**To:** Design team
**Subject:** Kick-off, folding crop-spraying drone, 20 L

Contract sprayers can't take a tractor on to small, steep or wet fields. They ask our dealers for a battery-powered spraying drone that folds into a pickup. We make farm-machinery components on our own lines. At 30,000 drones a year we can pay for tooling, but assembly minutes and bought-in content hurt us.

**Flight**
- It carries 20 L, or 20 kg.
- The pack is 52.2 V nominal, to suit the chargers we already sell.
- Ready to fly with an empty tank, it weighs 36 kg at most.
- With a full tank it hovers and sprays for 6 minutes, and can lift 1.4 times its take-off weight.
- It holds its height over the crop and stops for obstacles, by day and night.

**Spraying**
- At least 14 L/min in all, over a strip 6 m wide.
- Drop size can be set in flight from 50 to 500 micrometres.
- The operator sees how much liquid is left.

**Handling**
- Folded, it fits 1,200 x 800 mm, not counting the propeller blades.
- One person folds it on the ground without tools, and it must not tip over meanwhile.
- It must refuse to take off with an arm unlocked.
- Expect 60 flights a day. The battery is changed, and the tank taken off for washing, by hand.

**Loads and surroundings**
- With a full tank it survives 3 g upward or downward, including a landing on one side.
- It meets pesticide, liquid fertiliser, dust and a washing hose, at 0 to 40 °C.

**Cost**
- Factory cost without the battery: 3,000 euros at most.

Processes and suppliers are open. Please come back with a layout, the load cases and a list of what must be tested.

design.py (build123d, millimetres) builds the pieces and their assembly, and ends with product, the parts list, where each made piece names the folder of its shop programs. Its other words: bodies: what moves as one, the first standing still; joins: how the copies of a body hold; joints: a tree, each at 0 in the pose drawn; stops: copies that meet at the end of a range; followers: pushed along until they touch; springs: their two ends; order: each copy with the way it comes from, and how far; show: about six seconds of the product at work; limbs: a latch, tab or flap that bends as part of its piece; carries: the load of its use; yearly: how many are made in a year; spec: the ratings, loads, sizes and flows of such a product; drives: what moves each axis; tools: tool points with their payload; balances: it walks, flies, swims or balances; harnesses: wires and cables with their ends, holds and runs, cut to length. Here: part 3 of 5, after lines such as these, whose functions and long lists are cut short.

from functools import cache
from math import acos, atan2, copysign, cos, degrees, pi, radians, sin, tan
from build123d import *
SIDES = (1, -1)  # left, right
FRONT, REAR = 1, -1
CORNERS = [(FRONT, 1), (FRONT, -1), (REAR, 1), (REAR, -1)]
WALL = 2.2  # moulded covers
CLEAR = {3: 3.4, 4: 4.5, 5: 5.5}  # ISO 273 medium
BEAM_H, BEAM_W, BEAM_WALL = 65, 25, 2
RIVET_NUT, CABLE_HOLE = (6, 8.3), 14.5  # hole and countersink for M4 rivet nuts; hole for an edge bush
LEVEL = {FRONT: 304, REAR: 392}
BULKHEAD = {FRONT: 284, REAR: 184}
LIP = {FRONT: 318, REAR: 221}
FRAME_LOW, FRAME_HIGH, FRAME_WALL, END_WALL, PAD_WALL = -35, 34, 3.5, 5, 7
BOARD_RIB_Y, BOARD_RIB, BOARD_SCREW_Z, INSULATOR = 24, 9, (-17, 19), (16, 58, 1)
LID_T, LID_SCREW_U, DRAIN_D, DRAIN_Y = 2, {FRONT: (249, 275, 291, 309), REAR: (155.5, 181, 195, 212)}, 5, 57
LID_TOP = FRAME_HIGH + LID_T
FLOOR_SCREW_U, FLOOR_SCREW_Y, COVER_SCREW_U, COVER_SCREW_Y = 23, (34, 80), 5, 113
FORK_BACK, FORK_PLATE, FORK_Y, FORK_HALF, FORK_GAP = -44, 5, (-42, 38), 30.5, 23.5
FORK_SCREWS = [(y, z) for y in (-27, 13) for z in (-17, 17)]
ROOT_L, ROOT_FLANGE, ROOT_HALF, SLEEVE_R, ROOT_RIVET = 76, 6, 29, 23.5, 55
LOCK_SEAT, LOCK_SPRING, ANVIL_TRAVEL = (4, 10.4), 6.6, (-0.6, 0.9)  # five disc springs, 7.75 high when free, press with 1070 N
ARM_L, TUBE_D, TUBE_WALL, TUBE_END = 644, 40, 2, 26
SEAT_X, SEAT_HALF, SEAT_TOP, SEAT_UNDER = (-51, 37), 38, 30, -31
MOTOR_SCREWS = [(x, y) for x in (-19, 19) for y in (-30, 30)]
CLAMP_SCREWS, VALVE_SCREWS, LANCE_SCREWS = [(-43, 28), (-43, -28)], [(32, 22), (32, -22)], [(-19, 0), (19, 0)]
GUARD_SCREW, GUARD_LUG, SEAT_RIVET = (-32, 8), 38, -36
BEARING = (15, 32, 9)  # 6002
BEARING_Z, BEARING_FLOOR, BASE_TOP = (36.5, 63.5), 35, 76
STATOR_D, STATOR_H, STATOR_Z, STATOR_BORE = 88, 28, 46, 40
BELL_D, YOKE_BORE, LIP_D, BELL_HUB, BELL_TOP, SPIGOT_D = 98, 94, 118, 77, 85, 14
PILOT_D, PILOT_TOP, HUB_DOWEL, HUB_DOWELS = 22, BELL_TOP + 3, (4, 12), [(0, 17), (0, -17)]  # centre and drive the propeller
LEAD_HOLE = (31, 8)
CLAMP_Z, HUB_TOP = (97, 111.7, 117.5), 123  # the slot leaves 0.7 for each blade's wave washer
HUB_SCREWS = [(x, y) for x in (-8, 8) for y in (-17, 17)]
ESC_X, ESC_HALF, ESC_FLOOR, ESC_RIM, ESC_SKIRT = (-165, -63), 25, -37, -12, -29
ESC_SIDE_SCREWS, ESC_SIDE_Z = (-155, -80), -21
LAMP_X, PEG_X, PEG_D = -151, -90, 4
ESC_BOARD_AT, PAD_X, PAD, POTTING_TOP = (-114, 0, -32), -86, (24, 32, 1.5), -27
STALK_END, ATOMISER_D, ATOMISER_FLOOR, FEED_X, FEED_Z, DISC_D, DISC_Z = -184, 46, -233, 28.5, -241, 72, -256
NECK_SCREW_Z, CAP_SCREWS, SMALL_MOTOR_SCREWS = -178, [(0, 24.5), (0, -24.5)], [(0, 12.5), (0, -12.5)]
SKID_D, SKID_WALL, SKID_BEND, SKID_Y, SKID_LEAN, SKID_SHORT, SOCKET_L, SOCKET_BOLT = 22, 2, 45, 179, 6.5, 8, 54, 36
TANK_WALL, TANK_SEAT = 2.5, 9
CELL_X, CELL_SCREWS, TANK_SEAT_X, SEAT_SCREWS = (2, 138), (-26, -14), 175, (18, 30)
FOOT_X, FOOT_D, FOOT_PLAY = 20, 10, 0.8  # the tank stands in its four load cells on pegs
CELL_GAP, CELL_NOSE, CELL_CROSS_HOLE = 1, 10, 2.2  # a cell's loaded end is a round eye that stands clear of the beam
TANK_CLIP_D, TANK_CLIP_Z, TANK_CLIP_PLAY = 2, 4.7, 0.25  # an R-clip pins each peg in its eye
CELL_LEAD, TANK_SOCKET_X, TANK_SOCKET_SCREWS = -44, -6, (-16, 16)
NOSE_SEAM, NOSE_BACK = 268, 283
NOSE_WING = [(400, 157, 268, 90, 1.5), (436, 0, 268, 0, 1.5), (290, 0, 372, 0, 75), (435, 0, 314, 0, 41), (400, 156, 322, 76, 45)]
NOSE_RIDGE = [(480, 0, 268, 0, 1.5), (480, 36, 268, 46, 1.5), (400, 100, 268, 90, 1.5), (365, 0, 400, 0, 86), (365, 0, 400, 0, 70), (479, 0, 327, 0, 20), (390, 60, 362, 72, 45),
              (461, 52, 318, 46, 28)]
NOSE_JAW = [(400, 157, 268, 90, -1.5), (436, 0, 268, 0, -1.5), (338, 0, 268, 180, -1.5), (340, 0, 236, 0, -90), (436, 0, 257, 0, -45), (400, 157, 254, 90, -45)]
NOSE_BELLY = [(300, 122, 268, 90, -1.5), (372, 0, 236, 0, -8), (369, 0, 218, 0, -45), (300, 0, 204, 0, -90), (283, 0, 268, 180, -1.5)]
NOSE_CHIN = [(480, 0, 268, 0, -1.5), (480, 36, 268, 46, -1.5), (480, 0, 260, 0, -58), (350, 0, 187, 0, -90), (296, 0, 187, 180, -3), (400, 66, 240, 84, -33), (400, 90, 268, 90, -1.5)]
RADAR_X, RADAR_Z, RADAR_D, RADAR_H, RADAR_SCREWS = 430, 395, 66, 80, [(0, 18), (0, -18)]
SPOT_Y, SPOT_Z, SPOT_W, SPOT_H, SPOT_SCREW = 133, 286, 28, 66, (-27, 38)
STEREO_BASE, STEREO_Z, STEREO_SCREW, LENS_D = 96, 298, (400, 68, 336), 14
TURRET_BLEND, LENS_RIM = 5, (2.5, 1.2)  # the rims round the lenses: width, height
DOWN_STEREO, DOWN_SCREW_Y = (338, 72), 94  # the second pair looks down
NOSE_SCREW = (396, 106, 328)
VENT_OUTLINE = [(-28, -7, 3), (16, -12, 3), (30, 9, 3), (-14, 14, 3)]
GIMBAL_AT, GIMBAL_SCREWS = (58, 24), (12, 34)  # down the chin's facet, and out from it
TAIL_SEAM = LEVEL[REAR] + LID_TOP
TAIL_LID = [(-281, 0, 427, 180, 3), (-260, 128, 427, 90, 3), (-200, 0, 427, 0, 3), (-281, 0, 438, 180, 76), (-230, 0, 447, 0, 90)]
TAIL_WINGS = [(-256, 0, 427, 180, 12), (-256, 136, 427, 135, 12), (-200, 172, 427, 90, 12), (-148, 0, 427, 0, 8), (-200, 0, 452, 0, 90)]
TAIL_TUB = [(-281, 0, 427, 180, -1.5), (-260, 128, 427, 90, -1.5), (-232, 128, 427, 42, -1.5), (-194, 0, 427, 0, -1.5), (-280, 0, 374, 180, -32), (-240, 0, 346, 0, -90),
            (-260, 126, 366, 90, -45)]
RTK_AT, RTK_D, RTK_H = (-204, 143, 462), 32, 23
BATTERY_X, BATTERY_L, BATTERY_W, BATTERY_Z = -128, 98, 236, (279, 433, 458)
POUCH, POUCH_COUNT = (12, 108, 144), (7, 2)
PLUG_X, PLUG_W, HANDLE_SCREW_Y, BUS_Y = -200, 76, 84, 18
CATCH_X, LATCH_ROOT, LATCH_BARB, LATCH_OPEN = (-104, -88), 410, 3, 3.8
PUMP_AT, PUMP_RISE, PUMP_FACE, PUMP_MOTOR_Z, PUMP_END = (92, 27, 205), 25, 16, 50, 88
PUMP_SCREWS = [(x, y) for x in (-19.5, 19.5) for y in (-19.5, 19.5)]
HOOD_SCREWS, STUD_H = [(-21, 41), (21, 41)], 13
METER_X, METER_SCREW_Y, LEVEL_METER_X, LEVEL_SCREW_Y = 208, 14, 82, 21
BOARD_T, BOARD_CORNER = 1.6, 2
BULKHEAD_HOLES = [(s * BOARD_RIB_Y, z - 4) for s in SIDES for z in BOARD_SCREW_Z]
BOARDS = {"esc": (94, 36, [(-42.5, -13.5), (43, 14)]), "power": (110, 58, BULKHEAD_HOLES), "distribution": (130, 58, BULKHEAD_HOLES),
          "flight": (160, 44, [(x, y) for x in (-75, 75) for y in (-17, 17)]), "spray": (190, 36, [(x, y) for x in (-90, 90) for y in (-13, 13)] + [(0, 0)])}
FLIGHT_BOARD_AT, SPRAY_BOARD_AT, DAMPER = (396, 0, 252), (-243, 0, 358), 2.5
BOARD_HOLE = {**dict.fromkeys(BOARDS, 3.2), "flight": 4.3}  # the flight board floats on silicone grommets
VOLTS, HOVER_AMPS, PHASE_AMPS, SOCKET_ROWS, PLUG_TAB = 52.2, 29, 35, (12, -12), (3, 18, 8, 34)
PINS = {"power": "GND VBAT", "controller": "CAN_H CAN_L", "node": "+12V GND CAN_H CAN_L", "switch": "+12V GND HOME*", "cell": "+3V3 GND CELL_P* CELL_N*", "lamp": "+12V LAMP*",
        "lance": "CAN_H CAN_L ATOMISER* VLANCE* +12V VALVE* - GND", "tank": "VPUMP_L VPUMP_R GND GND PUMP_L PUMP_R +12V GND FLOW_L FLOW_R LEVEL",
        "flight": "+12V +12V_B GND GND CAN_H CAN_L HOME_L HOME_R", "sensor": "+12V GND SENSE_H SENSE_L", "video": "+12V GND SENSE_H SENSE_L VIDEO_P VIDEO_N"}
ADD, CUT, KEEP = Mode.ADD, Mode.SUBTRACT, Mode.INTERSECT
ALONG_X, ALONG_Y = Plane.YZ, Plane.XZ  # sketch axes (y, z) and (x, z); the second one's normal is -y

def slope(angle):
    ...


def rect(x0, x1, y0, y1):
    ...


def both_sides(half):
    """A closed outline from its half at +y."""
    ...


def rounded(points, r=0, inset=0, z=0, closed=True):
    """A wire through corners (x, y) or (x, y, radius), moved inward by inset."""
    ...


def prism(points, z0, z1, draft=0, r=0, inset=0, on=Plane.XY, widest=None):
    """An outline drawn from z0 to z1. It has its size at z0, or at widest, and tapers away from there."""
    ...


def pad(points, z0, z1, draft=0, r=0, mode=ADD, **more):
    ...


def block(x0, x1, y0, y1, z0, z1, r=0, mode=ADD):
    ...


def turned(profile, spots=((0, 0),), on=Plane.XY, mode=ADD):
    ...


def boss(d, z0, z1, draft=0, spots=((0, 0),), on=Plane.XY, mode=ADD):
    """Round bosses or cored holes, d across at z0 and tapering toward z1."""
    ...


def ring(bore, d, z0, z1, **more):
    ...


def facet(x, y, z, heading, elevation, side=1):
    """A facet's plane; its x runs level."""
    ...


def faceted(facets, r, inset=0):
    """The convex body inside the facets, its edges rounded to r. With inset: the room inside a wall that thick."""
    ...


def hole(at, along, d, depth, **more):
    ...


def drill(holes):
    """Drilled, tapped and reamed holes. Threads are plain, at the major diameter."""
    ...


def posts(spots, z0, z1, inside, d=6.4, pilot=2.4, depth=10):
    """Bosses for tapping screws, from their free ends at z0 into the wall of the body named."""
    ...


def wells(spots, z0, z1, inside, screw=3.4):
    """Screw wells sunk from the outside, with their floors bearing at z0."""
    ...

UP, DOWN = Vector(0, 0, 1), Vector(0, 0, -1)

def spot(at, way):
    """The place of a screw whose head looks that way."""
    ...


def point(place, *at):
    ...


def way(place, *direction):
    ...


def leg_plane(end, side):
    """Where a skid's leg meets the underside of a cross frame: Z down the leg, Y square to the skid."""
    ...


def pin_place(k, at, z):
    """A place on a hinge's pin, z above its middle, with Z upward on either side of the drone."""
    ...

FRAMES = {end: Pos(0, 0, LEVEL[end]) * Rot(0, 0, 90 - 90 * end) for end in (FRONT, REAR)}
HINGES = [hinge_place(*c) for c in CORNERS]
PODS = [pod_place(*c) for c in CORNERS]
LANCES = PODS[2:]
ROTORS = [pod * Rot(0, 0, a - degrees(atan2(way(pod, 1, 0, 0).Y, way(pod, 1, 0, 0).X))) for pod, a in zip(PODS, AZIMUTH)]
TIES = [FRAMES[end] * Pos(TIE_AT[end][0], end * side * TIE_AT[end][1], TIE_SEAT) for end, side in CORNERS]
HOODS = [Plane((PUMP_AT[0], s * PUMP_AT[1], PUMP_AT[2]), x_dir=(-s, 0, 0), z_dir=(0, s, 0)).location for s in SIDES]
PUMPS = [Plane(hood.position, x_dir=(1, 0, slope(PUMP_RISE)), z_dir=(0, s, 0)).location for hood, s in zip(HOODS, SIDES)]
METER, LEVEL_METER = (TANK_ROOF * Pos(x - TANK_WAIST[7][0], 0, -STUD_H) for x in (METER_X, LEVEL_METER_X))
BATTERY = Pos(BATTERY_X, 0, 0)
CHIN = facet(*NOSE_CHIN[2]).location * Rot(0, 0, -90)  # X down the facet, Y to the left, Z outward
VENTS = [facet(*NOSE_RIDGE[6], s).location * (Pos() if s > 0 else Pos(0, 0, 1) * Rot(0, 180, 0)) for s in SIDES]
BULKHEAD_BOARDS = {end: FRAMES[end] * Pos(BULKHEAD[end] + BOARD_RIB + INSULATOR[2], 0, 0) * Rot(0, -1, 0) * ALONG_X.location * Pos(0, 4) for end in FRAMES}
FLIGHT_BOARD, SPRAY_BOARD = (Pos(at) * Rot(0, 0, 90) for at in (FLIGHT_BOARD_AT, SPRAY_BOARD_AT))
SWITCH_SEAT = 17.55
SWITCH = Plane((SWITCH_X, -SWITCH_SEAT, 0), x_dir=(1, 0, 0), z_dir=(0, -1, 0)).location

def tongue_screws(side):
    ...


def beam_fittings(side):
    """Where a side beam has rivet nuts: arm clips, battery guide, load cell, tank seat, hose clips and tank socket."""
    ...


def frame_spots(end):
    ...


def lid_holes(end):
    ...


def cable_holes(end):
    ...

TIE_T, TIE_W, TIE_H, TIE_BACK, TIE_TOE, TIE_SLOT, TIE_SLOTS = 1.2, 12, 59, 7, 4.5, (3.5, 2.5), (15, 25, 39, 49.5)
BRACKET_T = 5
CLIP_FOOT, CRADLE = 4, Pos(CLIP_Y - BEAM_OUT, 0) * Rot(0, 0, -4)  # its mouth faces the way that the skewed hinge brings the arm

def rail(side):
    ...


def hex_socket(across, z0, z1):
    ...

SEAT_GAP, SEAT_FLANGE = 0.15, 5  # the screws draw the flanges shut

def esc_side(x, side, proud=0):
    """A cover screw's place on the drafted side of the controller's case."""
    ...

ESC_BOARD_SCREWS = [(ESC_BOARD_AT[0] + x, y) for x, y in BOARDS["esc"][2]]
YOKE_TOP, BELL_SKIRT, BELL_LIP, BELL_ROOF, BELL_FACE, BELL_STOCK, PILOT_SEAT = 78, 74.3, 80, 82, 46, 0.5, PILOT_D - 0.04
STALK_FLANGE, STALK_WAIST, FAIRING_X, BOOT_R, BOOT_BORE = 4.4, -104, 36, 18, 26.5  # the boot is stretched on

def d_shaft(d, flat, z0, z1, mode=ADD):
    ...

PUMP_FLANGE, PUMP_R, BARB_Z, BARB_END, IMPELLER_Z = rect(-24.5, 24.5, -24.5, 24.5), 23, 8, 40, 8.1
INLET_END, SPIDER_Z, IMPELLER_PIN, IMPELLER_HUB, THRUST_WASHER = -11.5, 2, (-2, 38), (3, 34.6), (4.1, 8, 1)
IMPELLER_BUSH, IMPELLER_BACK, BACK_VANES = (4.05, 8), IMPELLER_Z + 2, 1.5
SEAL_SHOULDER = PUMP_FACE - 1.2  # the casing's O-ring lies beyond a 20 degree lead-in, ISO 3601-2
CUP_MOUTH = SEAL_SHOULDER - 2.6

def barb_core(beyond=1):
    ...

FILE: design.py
def make_pump_casing():
    with BuildPart() as casing:
        turned([(0, INLET_END), (8.5, INLET_END), (8.9, INLET_END + 1), (9, 0), (PUMP_R - 0.1, 0, 2), (PUMP_R, BARB_Z), (PUMP_R - 0.1, PUMP_FACE), (0, PUMP_FACE)])
        turned([(0, 4), (3.4, 4), (3.5, BARB_Z), (3.3, PUMP_FACE), (0, PUMP_FACE)], PUMP_SCREWS)
        with PolarLocations(0, 4, 45):
            pad(rect(20.5, 26, -1.4, 1.4), 4.5, PUMP_FACE - 0.5, 1, widest=BARB_Z)
        turned([(0, 18), (5, 18), (5, BARB_END - 1), (4.5, BARB_END), (0, BARB_END)], [(0, BARB_Z)], ALONG_X)  # stem for a 10 mm push-in coupling, ISO 14743
        turned([(0, INLET_END), (6.8, INLET_END), (7, 2.5), (19.2, 2.5, 1), (19.4, SEAL_SHOULDER - 2.5), (20.53, SEAL_SHOULDER - 2.5), (20.57, SEAL_SHOULDER),
                (21, PUMP_FACE), (0, PUMP_FACE)], mode=CUT)
        # A spider in the inlet carries the pin's free end and the impeller's thrust
        boss(7.4, INLET_END, SPIDER_Z, 1)
        with PolarLocations(0, 3, 30):
            pad(rect(3, 7.6, -0.9, 0.9), INLET_END, SPIDER_Z - 1, 1)
        boss(4.2, SPIDER_Z, IMPELLER_PIN[0] - 0.5, 0.6, mode=CUT)
        boss(4, INLET_END, IMPELLER_PIN[0] - 2.5, 1, mode=CUT)
        add(barb_core(), mode=CUT)
        boss(2.4, PUMP_FACE, 4, 0.5, PUMP_SCREWS, mode=CUT)
    return casing.part


def make_pump_cup():
    """The closed wall between the magnets; it holds one end of the impeller's pin."""
    z = PUMP_FACE
    with BuildPart() as cup:
        pad(PUMP_FLANGE, z, z + 2, 1, 5)
        boss(41, z, SEAL_SHOULDER, 1)
        boss(38.25, SEAL_SHOULDER, CUP_MOUTH, 1)
        boss(24, z + 2, 39, 0.6)
        turned([(12.3, z + 2), (12.5, CUP_MOUTH + 2.2, 0.8), (16.8, CUP_MOUTH + 2.2, 0.8), (17, z + 2)], mode=CUT)  # cored behind the seal's seat
        boss(21.4, CUP_MOUTH, 35, 0.6, mode=CUT)
        boss(4, 35, IMPELLER_PIN[1], mode=CUT)
        boss(3.2, z, z + 2, -1, PUMP_SCREWS, mode=CUT)
    return cup.part


def make_impeller():
    """Moulded round a carbon bush. Low vanes on its back take most of the thrust off the washer."""
    (z0, z1), bore = IMPELLER_HUB, IMPELLER_BUSH[1] / 2
    with BuildPart() as impeller:
        turned([(bore, IMPELLER_Z), (18, IMPELLER_Z), (17.9, IMPELLER_BACK), (6.35, IMPELLER_BACK), (6.2, 19), (5.5, 19), (5.35, z1), (bore, z1)])
        with PolarLocations(0, 6):
            pad(rect(6, 17.5, -0.9, 0.9), z0, IMPELLER_BACK + BACK_VANES, 1, widest=IMPELLER_Z)
    return impeller.part


def make_pump_housing():
    z = PUMP_FACE + 2
    with BuildPart() as housing:
        pad(PUMP_FLANGE, z, z + 2.5, 1, 5)
        boss(39, z + 2.5, PUMP_MOTOR_Z, 1)
        boss(34.6, z, PUMP_MOTOR_Z - 2.5, 1, mode=CUT)
        boss(8, PUMP_MOTOR_Z, PUMP_MOTOR_Z - 2.5, -1, mode=CUT)
        boss(CLEAR[3], PUMP_MOTOR_Z, PUMP_MOTOR_Z - 2.5, -1, SMALL_MOTOR_SCREWS, mode=CUT)
        boss(3.2, z, z + 2.5, -1, PUMP_SCREWS, mode=CUT)
    return housing.part


def make_pump_hood():
    with BuildPart() as hood:
        pad([(-30, 49, 6), (-30, 20, 10), (-23, -23, 20), (23, -23, 20), (30, 20, 10), (30, 49, 6)], PUMP_END, PUMP_END + 3, 2)
        turned([(18.2, PUMP_END), (21.4, PUMP_END), (20.8, PUMP_MOTOR_Z + 12), (18.7, PUMP_MOTOR_Z + 12)])
        turned([(15, PUMP_END + 3), (18, PUMP_END + 3), (17.7, PUMP_END + 5), (15.3, PUMP_END + 5)])
        boss(CLEAR[4], PUMP_END, PUMP_END + 3, -1, [(0, 0), *HOOD_SCREWS], mode=CUT)
    return hood.part


# ---------------------------------------------------------------- Battery

BATTERY_OUTLINE = rect(-BATTERY_L / 2, BATTERY_L / 2, -BATTERY_W / 2, BATTERY_W / 2)


def make_battery_case():
    low, seam, _ = BATTERY_Z
    with BuildPart() as case:
        pad(BATTERY_OUTLINE, seam, low, 0.6, 8)
        fillet(case.edges().group_by(Axis.Z)[0], 3)
        pad(BATTERY_OUTLINE, seam, seam + 2, 1, 8, inset=1.5)  # step that locates the lid
        for s in SIDES:
            pad(rail(s), seam, low + 10, 0.6)
            pad(rail(s), seam + 2, low + 13, 0.6, inset=3, mode=CUT)
        pad(BATTERY_OUTLINE, seam + 2, low + 3, 0.6, 8, inset=3, mode=CUT)
    return case.part


def make_battery_lid():
    (_, seam, top), x, y = BATTERY_Z, BATTERY_L / 2, BATTERY_W / 2
    snout = PLUG_X - BATTERY_X - 15
    outline = both_sides([(x, y, 8), (-x, y, 8), (-x, PLUG_W / 2 + 4, 2), (snout, PLUG_W / 2 + 4, 5)])
    with BuildPart() as lid:
        pad(outline, seam, top, 1)
        fillet(lid.edges().group_by(Axis.Z)[-1], 1.5)
        for s in SIDES:
            pad(rect(CATCH_X[0] - BATTERY_X, CATCH_X[1] - BATTERY_X, s * (y - 2.5), s * (y + 1.7)), seam, top, 0.5)  # the guides' barbs catch over these
            pad(rail(s), seam, top - 2, 1)
            pad(rail(s), seam, top - 5, 1, inset=3, mode=CUT)
            for u in (-36, -22, 17):
                pad(rect(u - 1.2, u + 1.2, s * (y - 2), s * (y + 1.2)), seam, top - 3, 0.5)  # ribs
        pad(outline, seam, top - 3, 1, inset=3, mode=CUT)
        pad(BATTERY_OUTLINE, seam, seam + 2.2, 1, 8, inset=1.4, mode=CUT)
        handle = [(0, s * HANDLE_SCREW_Y) for s in SIDES]
        boss(9, top - 2, top - 15, 1, handle)
        boss(3.4, top, top - 13, 0.5, handle, mode=CUT)
        boss(12.4, top - 3, top, -1, [(30, 0)], mode=CUT)  # power button
    return lid.part


HANDLE_HOLES = [hole((0, s * HANDLE_SCREW_Y, 4), DOWN, CLEAR[4], 5) for s in SIDES]


def make_battery_handle(cast=False):
    half = [(92, 0), (92, 4, 1), (76, 4, 3), (64, 28, 12)]
    inner = [(61.5, 24, 8), (73.5, 0, 3)]
    arch = [*half, *((-p[0], *p[1:]) for p in reversed(half)), *((-p[0], *p[1:]) for p in reversed(inner)), *inner]
    with BuildPart() as handle:
        pad(arch, -15, 15, 0.5, widest=0, on=ALONG_X)
        pad([(-15, -1), (15, -1), (14, 18), (9, 29), (-9, 29), (-14, 18)], -100, 100, on=ALONG_Y, mode=KEEP)
        if not cast:
            drill(HANDLE_HOLES)
    return handle.part


BUS_BAR = (48, 16, 2)


def make_bus_bar():
    with BuildPart() as bar:
        block(0, BUS_BAR[0], -BUS_BAR[1] / 2, BUS_BAR[1] / 2, 0, BUS_BAR[2], r=2)
    return bar.part


# ---------------------------------------------------------------- Nose and tail

@cache
def nose_top(inset=0):
    ends = [(240, 0, 0, 180, 0), (0, 0, 240, 0, -90)]
    body = faceted(NOSE_WING + ends, 8, inset).fuse(faceted([*NOSE_RIDGE, (250, 0, 0, 180, 0), (0, 0, 250, 0, -90)], 5, inset))
    return body.split(facet(NOSE_BACK, 0, LEVEL[FRONT] + FRAME_HIGH, 180, 1.5).offset(-inset), Keep.BOTTOM)


@cache
def nose_bottom(inset=0):
    lid = lambda z: [(0, 0, z, 0, 90)]
    return faceted(NOSE_JAW + lid(345), 8, inset).fuse(faceted(NOSE_BELLY + lid(300), 6, inset), faceted(NOSE_CHIN + lid(290), 5, inset))


def spotlight_notches():
    for s in SIDES:
        pad(rect(418, 450, s * SPOT_Y - SPOT_W / 2 - 0.8, s * SPOT_Y + SPOT_W / 2 + 0.8), SPOT_Z - SPOT_H / 2 - 0.3, SPOT_Z + SPOT_H / 2 + 0.3, 0.7, widest=NOSE_SEAM, mode=CUT)


def lens_ports(rim=0):
    return [Solid.make_cone(LENS_D / 2 + 0.2 + 1.3 * rim, LENS_D / 2 + 0.9 + 0.7 * rim, 40, Plane((450, s * STEREO_BASE / 2, STEREO_Z), z_dir=(1, 0, 0))) for s in SIDES]


def mirrored(x, y):
    return [(x, y), (x, -y)]


def make_nose_cover():
    skin, turret = nose_top(WALL / 2), RADAR_D / 2 + 1.5
    with BuildPart() as cover:
        add(nose_top())
        boss(2 * turret, RADAR_Z, 335, -1.5, [(RADAR_X, 0)])
        fillet(cover.edges(Select.NEW), TURRET_BLEND)
        add([rim & nose_top(-LENS_RIM[1]) for rim in lens_ports(LENS_RIM[0])])
        add(nose_top(WALL), mode=CUT)
        boss(2 * (turret - WALL), RADAR_Z - WALL, 335, -1.5, [(RADAR_X, 0)], mode=CUT)
        split(bisect_by=Plane.XY.offset(NOSE_SEAM))
        pad(rect(270, 339, -170, 170), NOSE_SEAM, LEVEL[FRONT] + LID_TOP, 1, mode=CUT)  # bears on the cross frame's lid
        spotlight_notches()
        wells(frame_spots(FRONT)[2], LEVEL[FRONT] + LID_TOP, 380, skin)
        posts(mirrored(*NOSE_SCREW[:2]), NOSE_SCREW[2], 360, skin)
        posts(mirrored(*STEREO_SCREW[:2]), STEREO_SCREW[2], 370, skin, depth=8.5)
        posts(mirrored(NOSE_WING[1][0] + SPOT_SCREW[0], SPOT_Y), SPOT_Z + SPOT_SCREW[1], 350, skin, depth=8.5)
        boss(CLEAR[3], RADAR_Z, RADAR_Z - WALL, -1, [(RADAR_X + x, y) for x, y in RADAR_SCREWS], mode=CUT)
        boss(16, RADAR_Z, RADAR_Z - WALL, -1, [(RADAR_X, 0)], mode=CUT)
        boss(5, 380, 345, -1, [tuple(point(vent, x, 1, 0))[:2] for vent in VENTS for x in (-12, -3, 6, 15)], mode=CUT)  # breathers under the vent mesh
        add(lens_ports(), mode=CUT)
    return cover.part


CHIN_HOLES = [hole(point(CHIN, x, 0, 0), way(CHIN, 0, 0, -1), CLEAR[3], WALL + 1) for x in GIMBAL_SCREWS]
GIMBAL_LEAD = (432, -33)


def board_spots(place, name):
    return [tuple(point(place, x, y, 0))[:2] for x, y in BOARDS[name][2]]


def make_nose_tray(cast=False):
    skin, floor = nose_bottom(WALL / 2), NOSE_BELLY[3][2]
    with BuildPart() as tray:
        add(nose_bottom())
        add(nose_bottom(WALL), mode=CUT)
        split(bisect_by=Plane.XY.offset(NOSE_SEAM), keep=Keep.BOTTOM)
        spotlight_notches()
        wells(frame_spots(FRONT)[0][2:], LEVEL[FRONT] + FRAME_LOW, 200, skin)
        wells(mirrored(*NOSE_SCREW[:2]), NOSE_SCREW[2], 230, skin)
        posts(board_spots(FLIGHT_BOARD, "flight"), FLIGHT_BOARD_AT[2] - DAMPER, 225, skin, depth=8.5)
        posts(mirrored(DOWN_STEREO[0], DOWN_SCREW_Y), floor + 11, floor, skin, depth=8.5)
        boss(LENS_D + 0.4, floor, floor + WALL, -1, mirrored(*DOWN_STEREO), mode=CUT)
        boss(8, 220, 245, -1, [GIMBAL_LEAD], mode=CUT)
        boss(DRAIN_D, NOSE_CHIN[3][2], NOSE_CHIN[3][2] + WALL, -1, mirrored(342, 14), mode=CUT)  # drains
        if not cast:
            drill(CHIN_HOLES)
    return tray.part


def cap_profile(d, height, draft, wall=2):
    r, top = d / 2, d / 2 - height * slope(draft)
    return [(r, 0), (top, height, 3), (0, height), (0, height - wall), (top - wall, height - wall, 1), (r - wall, 0)]


def make_radome():
    with BuildPart() as radome:
        turned(cap_profile(RADAR_D, RADAR_H, 0.7))
    return radome.part


def make_antenna_cap():
    with BuildPart() as cap:
        turned(cap_profile(RTK_D, RTK_H, 2))
    return cap.part


def make_vent_mesh():
    with BuildPart() as mesh:
        pad(VENT_OUTLINE, 0, 1)
    return mesh.part


GIMBAL_EAR = (-25, -22)
GIMBAL_HOLES = [hole((GIMBAL_AT[0] + x, GIMBAL_EAR[0], GIMBAL_AT[1]), (0, 1, 0), CLEAR[3], 4) for x in (-7, 7)]


def make_gimbal_bracket(cast=False):
    (x, z), (y0, y1) = GIMBAL_AT, GIMBAL_EAR
    with BuildPart() as bracket:
        pad([(3, -20), (x - 20, -20), (x - 17, y0 - 1.5), (x + 17, y0 - 1.5), (x + 17, 20), (3, 20)], 0, 3, 1, 1.5)
        ear = prism([(x - 16, 3), (x + 16, 3), (x + 14, z + 14, 13), (x - 14, z + 14, 13)], -y1, 1 - y0, on=ALONG_Y)
        add(ear & prism([(y0 - 0.55, 3), (y1, 3), (y1, z + 15), (y0 + 0.4, z + 15)], 0, 100, on=ALONG_X))
        boss(CLEAR[3], 0, 3, -1, [(u, 0) for u in GIMBAL_SCREWS], mode=CUT)
        if not cast:
            drill(GIMBAL_HOLES)
    return bracket.part


@cache
def tail_top(inset=0):
    x, y = BATTERY_X - BATTERY_L / 2 - 3, BATTERY_W / 2 + 2
    bay = both_sides([(-130, y), (x, y), (x, PLUG_W / 2 + 6), (PLUG_X - 17, PLUG_W / 2 + 6)])
    lower = lambda z: [(0, 0, z, 0, -90)]
    return faceted(TAIL_WINGS + lower(410), 5, inset).fuse(faceted(TAIL_LID + lower(415), 6, inset)) - prism(bay, 400, 470, -1, 4, -inset)


def make_tail_cover():
    towers = mirrored(*RTK_AT[:2])
    with BuildPart() as cover:
        add(tail_top())
        turned([(0, 448), (22, 448), (21, RTK_AT[2], 2), (0, RTK_AT[2])], towers)
        add(tail_top(WALL), mode=CUT)
        boss(2 * (22 - WALL), 448, RTK_AT[2] - WALL, 4, towers, mode=CUT)
        split(bisect_by=Plane.XY.offset(TAIL_SEAM))
        wells([(-u, y) for u, y in frame_spots(REAR)[2]], TAIL_SEAM, 460, tail_top(WALL / 2))
        boss(12.4, RTK_AT[2], RTK_AT[2] - WALL, -1, towers, mode=CUT)
    return cover.part


@cache
def tail_bottom(inset=0):
    return faceted([*TAIL_TUB, (0, 0, 450, 0, 90)], 6, inset)


def make_tail_tray():
    floor, skin = LEVEL[REAR] + FRAME_LOW, tail_bottom(WALL / 2)
    with BuildPart() as tray:
        add(tail_bottom())
        add(tail_bottom(WALL), mode=CUT)
        split(bisect_by=Plane.XY.offset(TAIL_SEAM), keep=Keep.BOTTOM)
        pad(rect(-LIP[REAR] - 0.3, -180, -140, 140), floor - 0.3, TAIL_SEAM, -0.7, mode=CUT)  # round the cross frame
        wells([(-u, y) for u, y in frame_spots(REAR)[0]], floor, 340, skin)
        posts(board_spots(SPRAY_BOARD, "spray"), SPRAY_BOARD_AT[2], 340, skin, depth=9)
        boss(DRAIN_D, TAIL_TUB[5][2], TAIL_TUB[5][2] + WALL, -1, mirrored(-204, DRAIN_Y) + mirrored(-254, DRAIN_Y), mode=CUT)  # drains
    return tray.part


# ---------------------------------------------------------------- Circuit boards, bare

def sided(name, side):
    return PINS[name].replace("*", "_L" if side > 0 else "_R")


def fused(nets, socket):
    """This socket's 12 V has a fuse of its own."""
    return nets.replace("+12V", f"+12V_{socket}")


def bare_board(name):
    length, width, holes = BOARDS[name]
    with BuildPart() as board:
        with BuildSketch():
            RectangleRounded(length, width, BOARD_CORNER)
            with Locations(holes):
                Circle(BOARD_HOLE[name] / 2, mode=CUT)
        extrude(amount=BOARD_T)
    return board.part


def make_controller_board():
    return bare_board("esc")


def make_power_board():
    return bare_board("power")


def make_distribution_board():
    return bare_board("distribution")


def make_flight_board():
    return bare_board("flight")


def make_spray_board():
    return bare_board("spray")


# ---------------------------------------------------------------- Bought parts

# head diameter, head height, key
HEADS = {"ISO4762": {3: (5.5, 3, 2.5), 4: (7, 4, 3), 5: (8.5, 5, 4)}, "ISO7380": {3: (5.7, 1.65, 2), 4: (7.6, 2.2, 2.5), 5: (9.5, 2.75, 3), 6: (10.5, 3.3, 4)},
         "TAPPING": {2.2: (4.2, 1.8, 1.5), 2.9: (5.5, 2.4, 2), 4.2: (8, 3.5, 3)}}


@cache
def screw(name):
    kind, size = name.split()
    d, length = map(float, size.lstrip("M").split("x"))
    head, height, key = HEADS[kind][d]
    crown, side = {"ISO4762": (0.45, 0.9), "ISO7380": (0.26, 0.3), "TAPPING": (0.33, 0.57)}[kind]
    tip, taper = (0.1 * d, 0.8 * d) if kind == "TAPPING" else (0.38 * d, 0.12 * d)
    with BuildPart() as part:
        turned([(0, height), (crown * head, height), (head / 2, side * height), (head / 2, 0), (d / 2, 0), (d / 2, taper - length), (tip, -length), (0, -length)])
        hex_socket(key, height, 0.4 * height)
    return part.part

@cache
def nut(d, across, height, collar=0):
    with BuildPart() as part:
        with BuildSketch():
            RegularPolygon(across / 2, 6, major_radius=False)
        extrude(amount=height)
        if collar:
            boss(0.94 * across, height, collar, 20)
        boss(d, 0, height + collar, mode=CUT)
    return part.part


@cache
def plain_ring(bore, d, height):
    with BuildPart() as part:
        ring(bore, d, 0, height)
    return part.part


@cache
def dowel(d, length):
    with BuildPart() as pin:
        turned([(0, 0), (0.4 * d, 0), (d / 2, 0.1 * d), (d / 2, length - 0.1 * d), (0.4 * d, length), (0, length)])
    return pin.part


@cache
def open_ring(bore, d, height, gap):
    with BuildPart() as part:
        ring(bore, d, 0, height)
        block(0, d, -gap / 2, gap / 2, 0, height, mode=CUT)
    return part.part


def bearing_ring(d, play):
    """The inner ring with its raceway, or the outer ring with its balls and seals."""
    w = BEARING[2]
    with BuildPart() as part:
        turned([(d / 2, 0), (10.2 + play, 0), (10.2 + play, w / 2 - 1), (9.3 + play, w / 2, 0.8), (10.2 + play, w / 2 + 1), (10.2 + play, w), (d / 2, w)])
    return part.part


@cache
def o_ring(bore, cord):
    with BuildPart() as part:
        Torus((bore + cord) / 2, cord / 2)
    return part.part


def make_lock_spring():
    """Five discs, back to back."""
    bore, rim, t, pitch = 5.1, 10, 1.1, LOCK_SPRING / 5
    with BuildPart() as stack:
        for k in range(5):
            z, (low, high) = k * pitch, (bore, rim) if k % 2 else (rim, bore)
            land = copysign(0.4, high - low)
            turned([(low, z), (low + land, z), (high, z + pitch - t), (high, z + pitch), (high - land, z + pitch), (low, z + t)])
    return stack.part


RIVET_NUT_THREAD = (-3.5, -9)


def make_rivet_nut():
    (hole, head), (start, end) = (d / 2 for d in RIVET_NUT), RIVET_NUT_THREAD
    with BuildPart() as part:
        turned([(2.3, 0), (head, 0), (hole, hole - head), (hole, -BEAM_WALL), (3.9, -BEAM_WALL), (3.9, -3), (hole, -3.2), (hole, end + 0.5), (hole - 0.5, end), (2, end), (2, start),
                (2.3, start)])
    return part.part


def make_blind_rivet():
    with BuildPart() as rivet:
        turned([(1, 1.3), (3, 1), (4, 0), (2, 0), (2, -5.75), (2.8, -5.75), (2.6, -8), (1, -9)])
    return rivet.part


def arm_tube(k):
    """The angle between its rivet holes sets the motor's roll."""
    with BuildPart() as tube:
        ring(TUBE_D - 2 * TUBE_WALL, TUBE_D, ROOT_FLANGE - ARM_L, TUBE_END, on=ALONG_X)
        boss(4.1, -25, 25, spots=[(ROOT_RIVET, 0)], on=Plane(PODS[k].inverse() * HINGES[k]), mode=CUT)
        boss(CLEAR[3], 0, 5, on=Plane(PODS[k].inverse() * HINGES[k] * SWITCH), mode=CUT)
        boss(4.1, 0, 25, spots=[(SEAT_RIVET, 0), (PEG_X, 0)], mode=CUT)
        block(ESC_X[0] + 2, ESC_X[0] + 70, -13, 13, -25, 0, r=8, mode=CUT)  # leads to the controller
        boss(26, -25, 0, spots=[(-2, 0)], mode=CUT)  # to the lance or antenna
    return tube.part


def make_motor_stator():
    with BuildPart() as stator:
        with BuildSketch(Plane.XY.offset(STATOR_Z)):
            Circle(STATOR_D / 2)
            Circle(STATOR_BORE / 2 + 0.02, mode=CUT)
            with PolarLocations(STATOR_D / 2 - 7, 24, 7.5):
                Rectangle(16, 1.4, mode=CUT)
        extrude(amount=STATOR_H)
        with PolarLocations(0, 24):
            block(29, 42, -2.8, 2.8, STATOR_Z - 4, STATOR_Z + STATOR_H + 3)  # coils
    return stator.part


def make_motor_rotor():
    with BuildPart() as rotor:
        turned([(YOKE_BORE / 2 + 0.02, 42), (BELL_D / 2, 42), (BELL_D / 2, 58), (BELL_D / 2 - 0.6, 59), (BELL_D / 2 - 0.6, YOKE_TOP), (YOKE_BORE / 2 + 0.02, YOKE_TOP)])
        ring(STATOR_D + 1.2, YOKE_BORE + 1, STATOR_Z, STATOR_Z + STATOR_H)  # magnets
    return rotor.part


@cache
def slab(length, width, height, r=0):
    with BuildPart() as part:
        block(-length / 2, length / 2, -width / 2, width / 2, 0, height, r)
    return part.part


def make_hall_switch():
    with BuildPart() as switch:
        block(-8, 10, -4, 4, -9, 0, r=1)
        boss(3, -7, 0, mode=CUT)
    return switch.part


def make_rod_antenna():
    with BuildPart() as antenna:
        turned([(0, SEAT_UNDER), (14, SEAT_UNDER), (14, -49), (4.5, -51), (3.8, -134, 2.5), (0, -134)])
        block(-24, 24, -5, 5, SEAT_UNDER - STALK_FLANGE, SEAT_UNDER, r=4)
        boss(CLEAR[4], SEAT_UNDER, SEAT_UNDER - STALK_FLANGE, spots=LANCE_SCREWS, mode=CUT)
    return antenna.part


VALVE_INLET, VALVE_END = -22, 52


def make_spray_valve():
    with BuildPart() as valve:
        turned([(3.2, VALVE_INLET), (5, VALVE_INLET), (5, -7), (9, -7), (9, 27), (12, 27), (12, VALVE_END), (0, VALVE_END), (0, 3), (3.2, 3)], on=ALONG_X)
        ring(8, 11, -16, -7)
        boss(8, -16, -9, mode=CUT)
        boss(6, -16, 0, mode=CUT)
        block(28, 36, -26, 26, SEAT_GAP - 3, SEAT_GAP, r=3)
        boss(CLEAR[3], -3, 2, spots=VALVE_SCREWS, mode=CUT)
    return valve.part


def pipe(corners, d, bore, bend):
    path = Plane.XZ * rounded(corners, bend, closed=False)
    section = Face(Wire.make_circle(d / 2), [Wire.make_circle(bore / 2)])
    add(Solid.sweep(Plane(path @ 0, z_dir=path % 0) * section, path))


def make_feed_hose():
    with BuildPart() as hose:
        pipe([(0, -9), (0, -150), (FEED_X, -184.5), (FEED_X, FEED_Z + 7)], 8, 6, 18)
    return hose.part


def make_feed_elbow():
    with BuildPart() as elbow:
        pipe([(FEED_X, FEED_Z + 7), (FEED_X, FEED_Z), (10, FEED_Z)], 6.9, 5.4, 4.5)
        turned([(2.7, FEED_Z + 5), (5.3, FEED_Z + 5), (5.3, FEED_Z + 18), (4, FEED_Z + 18), (4, FEED_Z + 7), (2.7, FEED_Z + 7)], [(FEED_X, 0)])
    return elbow.part


SMALL_MOTOR_L = PUMP_END - PUMP_MOTOR_Z


@cache
def small_motor(tail_screw=0):
    """A sealed 36 mm brushless motor, its face on z = 0."""
    with BuildPart() as motor:
        turned([(2.55, 0), (18, 0), (18, SMALL_MOTOR_L, 1.5), (0, SMALL_MOTOR_L), (0, 28), (2.55, 28)])
        if tail_screw:
            boss(tail_screw, SMALL_MOTOR_L - 7, SMALL_MOTOR_L, mode=CUT)
        boss(3, 0, 7, spots=SMALL_MOTOR_SCREWS, mode=CUT)
    return motor.part


DISC_SEAT = DISC_Z - ATOMISER_FLOOR


def make_atomiser_rotor():
    with BuildPart() as rotor:
        boss(5, DISC_SEAT + 7, 27.9)
        d_shaft(5, 2, DISC_SEAT + 0.3, DISC_SEAT + 7)
        boss(4, DISC_SEAT - 6, DISC_SEAT + 0.3)
    return rotor.part


def make_pump_rotor():
    with BuildPart() as rotor:
        boss(5, -3, 27.9)
        d_shaft(5, 2, -10, -3)
    return rotor.part


def make_drive_magnet():
    with BuildPart() as magnet:
        turned([(0, -3), (7, -3), (7, -7), (15.5, -7), (15.5, -29), (12.5, -29), (12.5, -10), (0, -10)])
        d_shaft(4.97, 2, -10, -3, CUT)
    return magnet.part


def make_impeller_pin():
    with BuildPart() as pin:
        boss(4, *IMPELLER_PIN)
    return pin.part


def make_impeller_bush():
    with BuildPart() as bush:
        ring(*IMPELLER_BUSH, *IMPELLER_HUB)
    return bush.part


def make_impeller_magnet():
    with BuildPart() as magnet:
        turned([(5.48, 0), (9.8, 0), (9.8, 15), (5.34, 15)])
    return magnet.part


def make_outlet_grommet():
    with BuildPart() as grommet:
        turned([(8.6, 3), (13.5, 3), (13.5, 0), (11, 0), (11, -TANK_WALL - 1.5), (8.6, -TANK_WALL - 1.5)])
    return grommet.part


def make_lead_grommet():
    with BuildPart() as grommet:
        turned([(2.2, 1.2), (5, 1.2), (5, 0), (3.5, 0), (3.5, -BEAM_WALL), (4.2, -BEAM_WALL), (3.2, -3.5), (2.2, -3.5)])
    return grommet.part


def make_board_damper():
    neck = BOARD_HOLE["flight"] / 2
    with BuildPart() as damper:
        turned([(1.5, -DAMPER), (3.4, -DAMPER), (3.4, 0), (neck, 0), (neck, BOARD_T), (3.4, BOARD_T), (3.4, BOARD_T + DAMPER), (1.5, BOARD_T + DAMPER)])
    return damper.part


def make_tank_socket():
    """For an M17 x 1 circular plug."""
    with BuildPart() as socket:
        block(-21, 21, -10, 10, 0, 3, r=5)
        turned([(0, -4), (6.9, -4), (6.9, 0), (8.5, 0), (8.5, 13), (7.2, 13), (7.2, 4), (5.8, 4), (5.8, 13), (0, 13)])
        boss(CLEAR[4], 0, 3, spots=[(x, 0) for x in TANK_SOCKET_SCREWS], mode=CUT)
    return socket.part


def mesh_basket(d, length, rim, rim_t):
    """Its frame; the windows carry the mesh."""
    r = d / 2
    with BuildPart() as basket:
        turned([(r - 1, 0), (rim / 2, 0), (rim / 2, rim_t), (r, rim_t), (r, length), (0, length), (0, length - 1), (r - 1, length - 1)])
        with PolarLocations(0, 6):
            block(0.7 * r, d, -0.38 * r, 0.38 * r, rim_t + 2, length - 3, mode=CUT)
    return basket.part


def make_cap_vent():
    with BuildPart() as vent:
        turned([(1.5, 6), (11, 6, 2), (12, 0), (6, 0), (6, -10), (1.5, -10)])
    return vent.part


METER_IN, METER_OUT = (-28, 33, -11), (38, 46, -11)


def make_flow_meter():
    with BuildPart() as meter:
        block(-19, 19, -43, 43, -21, 0, r=4)
        for s in SIDES:
            path = rounded([(METER_IN[0], s * METER_IN[1]), (METER_OUT[0], s * METER_IN[1]), (METER_OUT[0], s * METER_OUT[1])], 8, z=METER_IN[2], closed=False)
            for r, mode in ((7, ADD), (3.5, CUT)):
                add(Solid.sweep(Plane(path @ 0, z_dir=path % 0) * Face(Wire.make_circle(r)), path), mode=mode)
        boss(9, -21, -3, spots=mirrored(0, METER_SCREW_Y), mode=CUT)
        boss(CLEAR[4], -3, 0, spots=mirrored(0, METER_SCREW_Y), mode=CUT)
    return meter.part


def make_level_meter():
    with BuildPart() as meter:
        boss(26, -3, STUD_H)
        block(-6, 6, -LEVEL_SCREW_Y - 6, LEVEL_SCREW_Y + 6, -3, 0, r=5)
        boss(CLEAR[4], -3, 0, spots=mirrored(0, LEVEL_SCREW_Y), mode=CUT)
    return meter.part


def make_load_cell():
    top, half, r = TANK_SEAT - 2, 9, CELL_CROSS_HOLE / 2
    with BuildPart() as cell:
        boss(2 * CELL_NOSE, CELL_GAP, top, spots=[(FOOT_X, 0)])
        block(FOOT_X, FOOT_X + 2 * CELL_NOSE, -half, half, 0, top, mode=KEEP)
        pad([(-32, 0), (-8, 0), (-8, CELL_GAP), (FOOT_X, CELL_GAP), (FOOT_X, top), (-8, top), (-8, 4.5), (-32, 4.5)], -half, half, on=ALONG_Y)
        boss(FOOT_D + 2 * FOOT_PLAY, 0, top, spots=[(FOOT_X, 0)], mode=CUT)
        turned(both_sides([(0, half), (r + 0.3, half), (r, half - 0.3)]), [(FOOT_X, TANK_CLIP_Z)], ALONG_Y, CUT)
        boss(CLEAR[4], 0, 5, spots=[(x, 0) for x in CELL_SCREWS], mode=CUT)
    return cell.part


HOSE_EYE = (0, 11, 6.5)


def make_hose_clip():
    with BuildPart() as clip:
        block(-5, 5, -5, HOSE_EYE[1], 0, 1.3)
        ring(10.2, 12.8, -5, 5, spots=[HOSE_EYE[1:]], on=ALONG_X)
        boss(CLEAR[4], 0, 2, mode=CUT)
    return clip.part


def make_pouch_cell():
    t, w, h = POUCH
    with BuildPart() as cell:
        block(0.1 - t / 2, t / 2 - 0.1, -w / 2, w / 2, 0, h)
        for y in (-14, 4):
            block(-1, 1, y, y + 10, h, h + 2)  # tabs
    return cell.part


BMS_Z = (BATTERY_Z[0] + 3 + POUCH[2] + 2, 449)
PLUG_Z, PLUG_FACE = LEVEL[REAR] + LID_TOP, BATTERY_Z[1] - 1
PLUG_BLADES = [4.4 * k for k in range(-7, 8)]  # six for each pole, two for data, and an insulating barrier in the middle
PLUG_SCREWS = mirrored(-BULKHEAD[REAR] - 5, BOARD_RIB_Y)


def make_battery_manager():
    with BuildPart() as unit:
        block(-41, 41, -74, 74, *BMS_Z, r=3)
        boss(12, BMS_Z[1], BATTERY_Z[2] + 1, spots=[(30, 0)])
    return unit.part


def make_battery_socket():
    """Funnels lead the blades between sprung contacts, which float 0.8 each way."""
    mouth = PLUG_FACE + 2
    with BuildPart() as socket:
        block(PLUG_X - 10, PLUG_X + 10, -34, 34, mouth, BMS_Z[1], r=2)
        block(PLUG_X - 10, PLUG_X + 10, -8, 8, BMS_Z[1], BATTERY_Z[2] - 3)
        for y in PLUG_BLADES:
            pad([(y + v, z) for z, v in both_sides([(mouth, 1.9), (mouth + 4, 0.75), (mouth + 13, 0.75)])], PLUG_X - 7.5, PLUG_X + 7.5, on=ALONG_X, mode=CUT)
    return socket.part


def make_battery_plug():
    with BuildPart() as plug:
        block(PLUG_X - 14, PLUG_X + 15, 2 - PLUG_W / 2, PLUG_W / 2 - 2, PLUG_Z, PLUG_FACE, r=3)
        for y in PLUG_BLADES:
            pad([(y + v, z) for z, v in both_sides([(PLUG_FACE, 0.75), (PLUG_FACE + 11, 0.75), (PLUG_FACE + 14, 0.2)])], PLUG_X - 6, PLUG_X + 6, on=ALONG_X)
        for s in SIDES:
            pad([(PLUG_X + s * x, PLUG_FACE + z) for x, z in ((6, 11), (6, 14), (4, 14))], -PLUG_W / 2, PLUG_W / 2, on=ALONG_Y, mode=CUT)
        for s in SIDES:
            pad(rect(s * PLUG_TAB[0], s * PLUG_TAB[1], *PLUG_TAB[2:]), BOARD_T, BOARD_T + 2, on=Plane(BULKHEAD_BOARDS[REAR]))  # tabs soldered to the power board
        boss(CLEAR[3], PLUG_Z, PLUG_FACE, spots=PLUG_SCREWS, mode=CUT)
    return plug.part


def make_front_radar():
    with BuildPart() as radar:
        turned([(0, -4), (7, -4), (7, 0), (RADAR_D / 2 - 2.08, 0), (RADAR_D / 2 - 2.23, 12), (0, 12)])
        block(-9, 9, -26, 26, 12, RADAR_H - 7, r=3)  # the array on its turntable
        boss(3, 0, 8, spots=RADAR_SCREWS, mode=CUT)
    return radar.part


def make_front_stereo():
    x, y, z = STEREO_SCREW
    with BuildPart() as stereo:
        block(436, 448, -57, 57, STEREO_Z - 8, STEREO_Z + 8, r=2)
        turned([(0, 448), (LENS_D / 2, 448), (LENS_D / 2, 470), (5, 470), (4.5, 468), (0, 469)], [(s * STEREO_BASE / 2, STEREO_Z) for s in SIDES], ALONG_X)
        pad([(437, STEREO_Z), (x + 9, STEREO_Z), (x + 9, z), (x + 11, z), (x + 11, STEREO_Z + 2), (437, STEREO_Z + 2)], -45, -25, on=ALONG_Y)
        pad([(437, STEREO_Z), (x + 9, STEREO_Z), (x + 9, z), (x + 11, z), (x + 11, STEREO_Z + 2), (437, STEREO_Z + 2)], 25, 45, on=ALONG_Y)
        block(x - 5, x + 11, -y - 5, y + 5, z - 2, z, r=2)
        boss(CLEAR[3], z - 2, z, spots=mirrored(x, y), mode=CUT)
    return stereo.part


def make_down_stereo():
    x, z = DOWN_STEREO[0], NOSE_BELLY[3][2]
    with BuildPart() as stereo:
        block(x - 8, x + 8, -DOWN_SCREW_Y - 5, DOWN_SCREW_Y + 5, z + 11, z + 13, r=3)
        block(x - 8, x + 8, -84, 84, z + 13, z + 22)
        turned([(0, z + 11), (LENS_D / 2, z + 11), (LENS_D / 2, z - 1), (5, z - 1), (4.5, z + 1), (0, z)], mirrored(*DOWN_STEREO))
        boss(CLEAR[3], z, z + 13, spots=mirrored(x, DOWN_SCREW_Y), mode=CUT)
    return stereo.part


def make_spotlight():
    x, z = SPOT_SCREW
    with BuildPart() as lamp:
        face = rect(-SPOT_W / 2, SPOT_W / 2, -SPOT_H / 2, SPOT_H / 2)
        pad(face, -17, 4, r=5, on=ALONG_X)
        pad(face, 2.5, 4, r=5, inset=3, on=ALONG_X, mode=CUT)
        turned([(0, 3), (9, 3), (3, -4), (0, -2)], [(0, -15), (0, 15)], ALONG_X, CUT)  # reflectors
        pad([(-17, 15), (-17, z), (x - 5, z), (x - 5, z - 2), (-19, z - 2), (-19, 15)], -5, 5, on=ALONG_Y)
        boss(CLEAR[3], z - 2, z, spots=[(x, 0)], mode=CUT)
    return lamp.part


RADIO_AT = (BULKHEAD[FRONT] + FLOOR_SCREW_U, 0, LEVEL[FRONT] + FRAME_LOW)


def make_link_radio():
    with BuildPart() as radio:
        block(-15, 13, -28, 28, -14, 0, r=2)
        block(-5, 5, -FLOOR_SCREW_Y[0] - 5, FLOOR_SCREW_Y[0] + 5, -2, 0, r=3)
        boss(CLEAR[3], -2, 0, spots=mirrored(0, FLOOR_SCREW_Y[0]), mode=CUT)
    return radio.part


def make_rtk_antenna():
    with BuildPart() as antenna:
        turned([(0, -10), (6, -10), (6, 0), (RTK_D / 2 - 2.08, 0), (RTK_D / 2 - 2.78, 18, 2), (0, 18)])
    return antenna.part


def make_gimbal_motor():
    with BuildPart() as motor:
        turned([(0, 0), (13, 0), (13, 10), (3.05, 10), (3.05, 3), (0, 3)])
        boss(3, 0, 6, spots=[(-7, 0), (7, 0)], mode=CUT)
    return motor.part


def make_gimbal_camera():
    y = -GIMBAL_EAR[1]
    with BuildPart() as camera:
        turned([(0, y - 3.1), (3, y - 3.1), (3, y - 10.3), (13, y - 10.3), (13, 8), (0, 8)], on=ALONG_Y)
        pad(rect(-17, 15, -16, 16), 8, -26, r=9, on=ALONG_Y)
        turned([(0, 10), (9.5, 10), (9.5, 18), (7.5, 18), (7, 16), (0, 17.5)], [(9, 0)], ALONG_X)
    return camera.part


# ---------------------------------------------------------------- Screws: size, and the place under each head

def on_each(places, spots, z, head=UP):
    return [place * spot((x, y, z), head) for place in places for x, y in spots]


def on_beams(group, grip):
    return [at * Pos(0, 0, grip) for s in SIDES for at in beam_fittings(s)[group]]


HERE = [Location()]
LEGS = [leg_plane(*c).location * Pos(0, 0, SOCKET_BOLT) for c in CORNERS]
SOCKET_R = 14.82
SCREWS = {
    "Beam screw": ("ISO7380 M5x10", tongue_screws(1) + tongue_screws(-1)),
    "Lid screw": ("ISO7380 M4x10", [at for end in FRAMES for at in on_each([FRAMES[end]], lid_holes(end), LID_TOP)]),
    "Fork screw": ("ISO4762 M5x12", [h * spot((FORK_BACK + FORK_PLATE, y, z), (1, 0, 0)) for h in HINGES for y, z in FORK_SCREWS]),
    "Switch screw": ("ISO7380 M3x12", [h * SWITCH * Pos(0, 0, SLEEVE_R - SWITCH_SEAT) for h in HINGES]),
    "Tie screw": ("ISO7380 M3x8", on_each(TIES, [(0, 0)], TIE_T)),
    "Bracket screw": ("ISO4762 M5x14", [at for end in FRAMES for at in on_each([FRAMES[end]], frame_spots(end)[1], FRAME_LOW - BRACKET_T, DOWN)]),
    "Skid bolt": ("ISO7380 M5x40", [leg * spot((0, -e * s * SOCKET_R, 0), (0, -e * s, 0)) for leg, (e, s) in zip(LEGS, [(-e, s) for e, s in CORNERS])]),
    "Clip screw": ("ISO7380 M4x12", on_beams("clip", CLIP_FOOT)),
    "Guide screw": ("ISO7380 M4x12", on_beams("guide", 3)),
    "Cell screw": ("ISO7380 M4x12", on_beams("cell", 4.5)),
    "Seat screw": ("ISO7380 M4x12", on_beams("seat", 3)),
    "Hose clip screw": ("ISO7380 M4x10", on_beams("hose", 1.3)),
    "Socket screw": ("ISO7380 M4x12", on_beams("socket", 3)),
    "Motor screw": ("ISO4762 M5x45", on_each(PODS, MOTOR_SCREWS, -SEAT_FLANGE, DOWN)),
    "Clamp screw": ("ISO4762 M4x10", on_each(PODS, CLAMP_SCREWS, -SEAT_FLANGE, DOWN)),
    "Shaft screw": ("ISO7380 M6x12", [pod * spot((0, 0, z), head) for pod in PODS for z, head in ((BEARING_Z[0] - 1.6, DOWN), (PILOT_TOP + 1.6, UP))]),
    "Hub screw": ("ISO7380 M4x40", on_each(ROTORS, HUB_SCREWS, CLAMP_Z[2])),
    "Controller screw": ("ISO7380 M3x6", on_each(PODS, ESC_BOARD_SCREWS, ESC_BOARD_AT[2] + BOARD_T)),
    "Cover screw": ("ISO7380 M3x8", [pod * esc_side(x, s, WALL) for pod in PODS for s in SIDES for x in ESC_SIDE_SCREWS]),
    "Guard screw": ("ISO4762 M3x8", [pod * spot((GUARD_SCREW[0], s * (GUARD_LUG + WALL), GUARD_SCREW[1]), (0, s, 0)) for pod in PODS for s in SIDES]),
    "Lance screw": ("ISO4762 M4x10", on_each(PODS, LANCE_SCREWS, SEAT_UNDER - STALK_FLANGE, DOWN)),
    "Valve screw": ("ISO4762 M3x8", on_each(LANCES, VALVE_SCREWS, SEAT_GAP - 3, DOWN)),
    "Atomiser screw": ("TAPPING 2.2x9.5", on_each(LANCES, CAP_SCREWS, ATOMISER_FLOOR - 2.5, DOWN)),
    "Neck screw": ("TAPPING 2.2x6.5", [pod * spot((0, s * 11, NECK_SCREW_Z), (0, s, 0)) for pod in LANCES for s in SIDES]),
    "Small motor screw": ("ISO7380 M3x8", on_each(LANCES, SMALL_MOTOR_SCREWS, ATOMISER_FLOOR - 2.5, DOWN) + on_each(PUMPS, SMALL_MOTOR_SCREWS, PUMP_MOTOR_Z - 2.5, DOWN)),
    "Pump screw": ("TAPPING 2.9x13", on_each(PUMPS, PUMP_SCREWS, PUMP_FACE + 4.5)),
    "Hood screw": ("ISO7380 M4x8", on_each(HOODS, [(0, 0)], PUMP_END + 3)),
    "Stud screw": ("TAPPING 4.2x13", on_each(HOODS, HOOD_SCREWS, PUMP_END + 3) + on_each([METER], mirrored(0, METER_SCREW_Y), -3, DOWN)
                   + on_each([LEVEL_METER], mirrored(0, LEVEL_SCREW_Y), -3, DOWN)),
    "Handle screw": ("TAPPING 4.2x16", on_each([BATTERY], mirrored(0, HANDLE_SCREW_Y), BATTERY_Z[2] + 4)),
    "Plug screw": ("ISO7380 M3x12", on_each(HERE, PLUG_SCREWS, PLUG_FACE)),
    "Bulkhead screw": ("ISO7380 M3x10", on_each(BULKHEAD_BOARDS.values(), BULKHEAD_HOLES, BOARD_T)),
    "Radio screw": ("ISO7380 M3x8", on_each([Pos(RADIO_AT)], mirrored(0, FLOOR_SCREW_Y[0]), -2, DOWN)),
    "Damper screw": ("TAPPING 2.9x13", on_each([FLIGHT_BOARD], BOARDS["flight"][2], BOARD_T + DAMPER)),
    "Board screw": ("TAPPING 2.9x9.5", on_each([SPRAY_BOARD], BOARDS["spray"][2], BOARD_T)),
    "Radar screw": ("ISO7380 M3x8", on_each([Pos(RADAR_X, 0, RADAR_Z)], RADAR_SCREWS, -WALL, DOWN)),
    "Sensor screw": ("TAPPING 2.9x9.5", on_each(HERE, mirrored(*STEREO_SCREW[:2]), STEREO_SCREW[2] - 2, DOWN)
                     + on_each(HERE, mirrored(NOSE_WING[1][0] + SPOT_SCREW[0], SPOT_Y), SPOT_Z + SPOT_SCREW[1] - 2, DOWN)
                     + on_each(HERE, mirrored(DOWN_STEREO[0], DOWN_SCREW_Y), NOSE_BELLY[3][2] + 13)),
    "Gimbal screw": ("ISO7380 M3x8", [CHIN * spot(h["at"], (0, -1, 0)) for h in GIMBAL_HOLES]),
    "Chin screw": ("ISO7380 M3x10", on_each([CHIN], [(x, 0) for x in GIMBAL_SCREWS], 3)),
    "Shell screw": ("ISO4762 M3x10", [at for end in FRAMES for at in on_each([FRAMES[end]], frame_spots(end)[2], LID_TOP + WALL)
                                     + on_each([FRAMES[end]], frame_spots(end)[0][1 + end:], FRAME_LOW - WALL, DOWN)]),
    "Nose screw": ("TAPPING 2.9x9.5", on_each(HERE, mirrored(*NOSE_SCREW[:2]), NOSE_SCREW[2] - WALL, DOWN)),
}


def copies(piece, places):
    return [place * piece for place in places]


def screws(name):
    return copies(screw(SCREWS[name][0]), SCREWS[name][1])


def stacked(places, *heights):
    return [place * Pos(0, 0, z) for place in places for z in heights]


def on_pins(at, z):
    return [pin_place(k, at, z) for k in range(4)]


RIVET_NUTS = [at for s in SIDES for group in beam_fittings(s).values() for at in group]
EDGE_BUSHES = on_each(PODS, [LEAD_HOLE], SEAT_TOP, DOWN) + [FRAMES[end] * spot((x + END_WALL + 0.15 + (FRAME_HIGH - z) * slope(1), y, z), (1, 0, 0))
                                                             for end in FRAMES for x, y, z in cable_holes(end)]
ATOMISERS, PUMP_MOTORS = stacked(LANCES, ATOMISER_FLOOR), stacked(PUMPS, PUMP_MOTOR_Z)
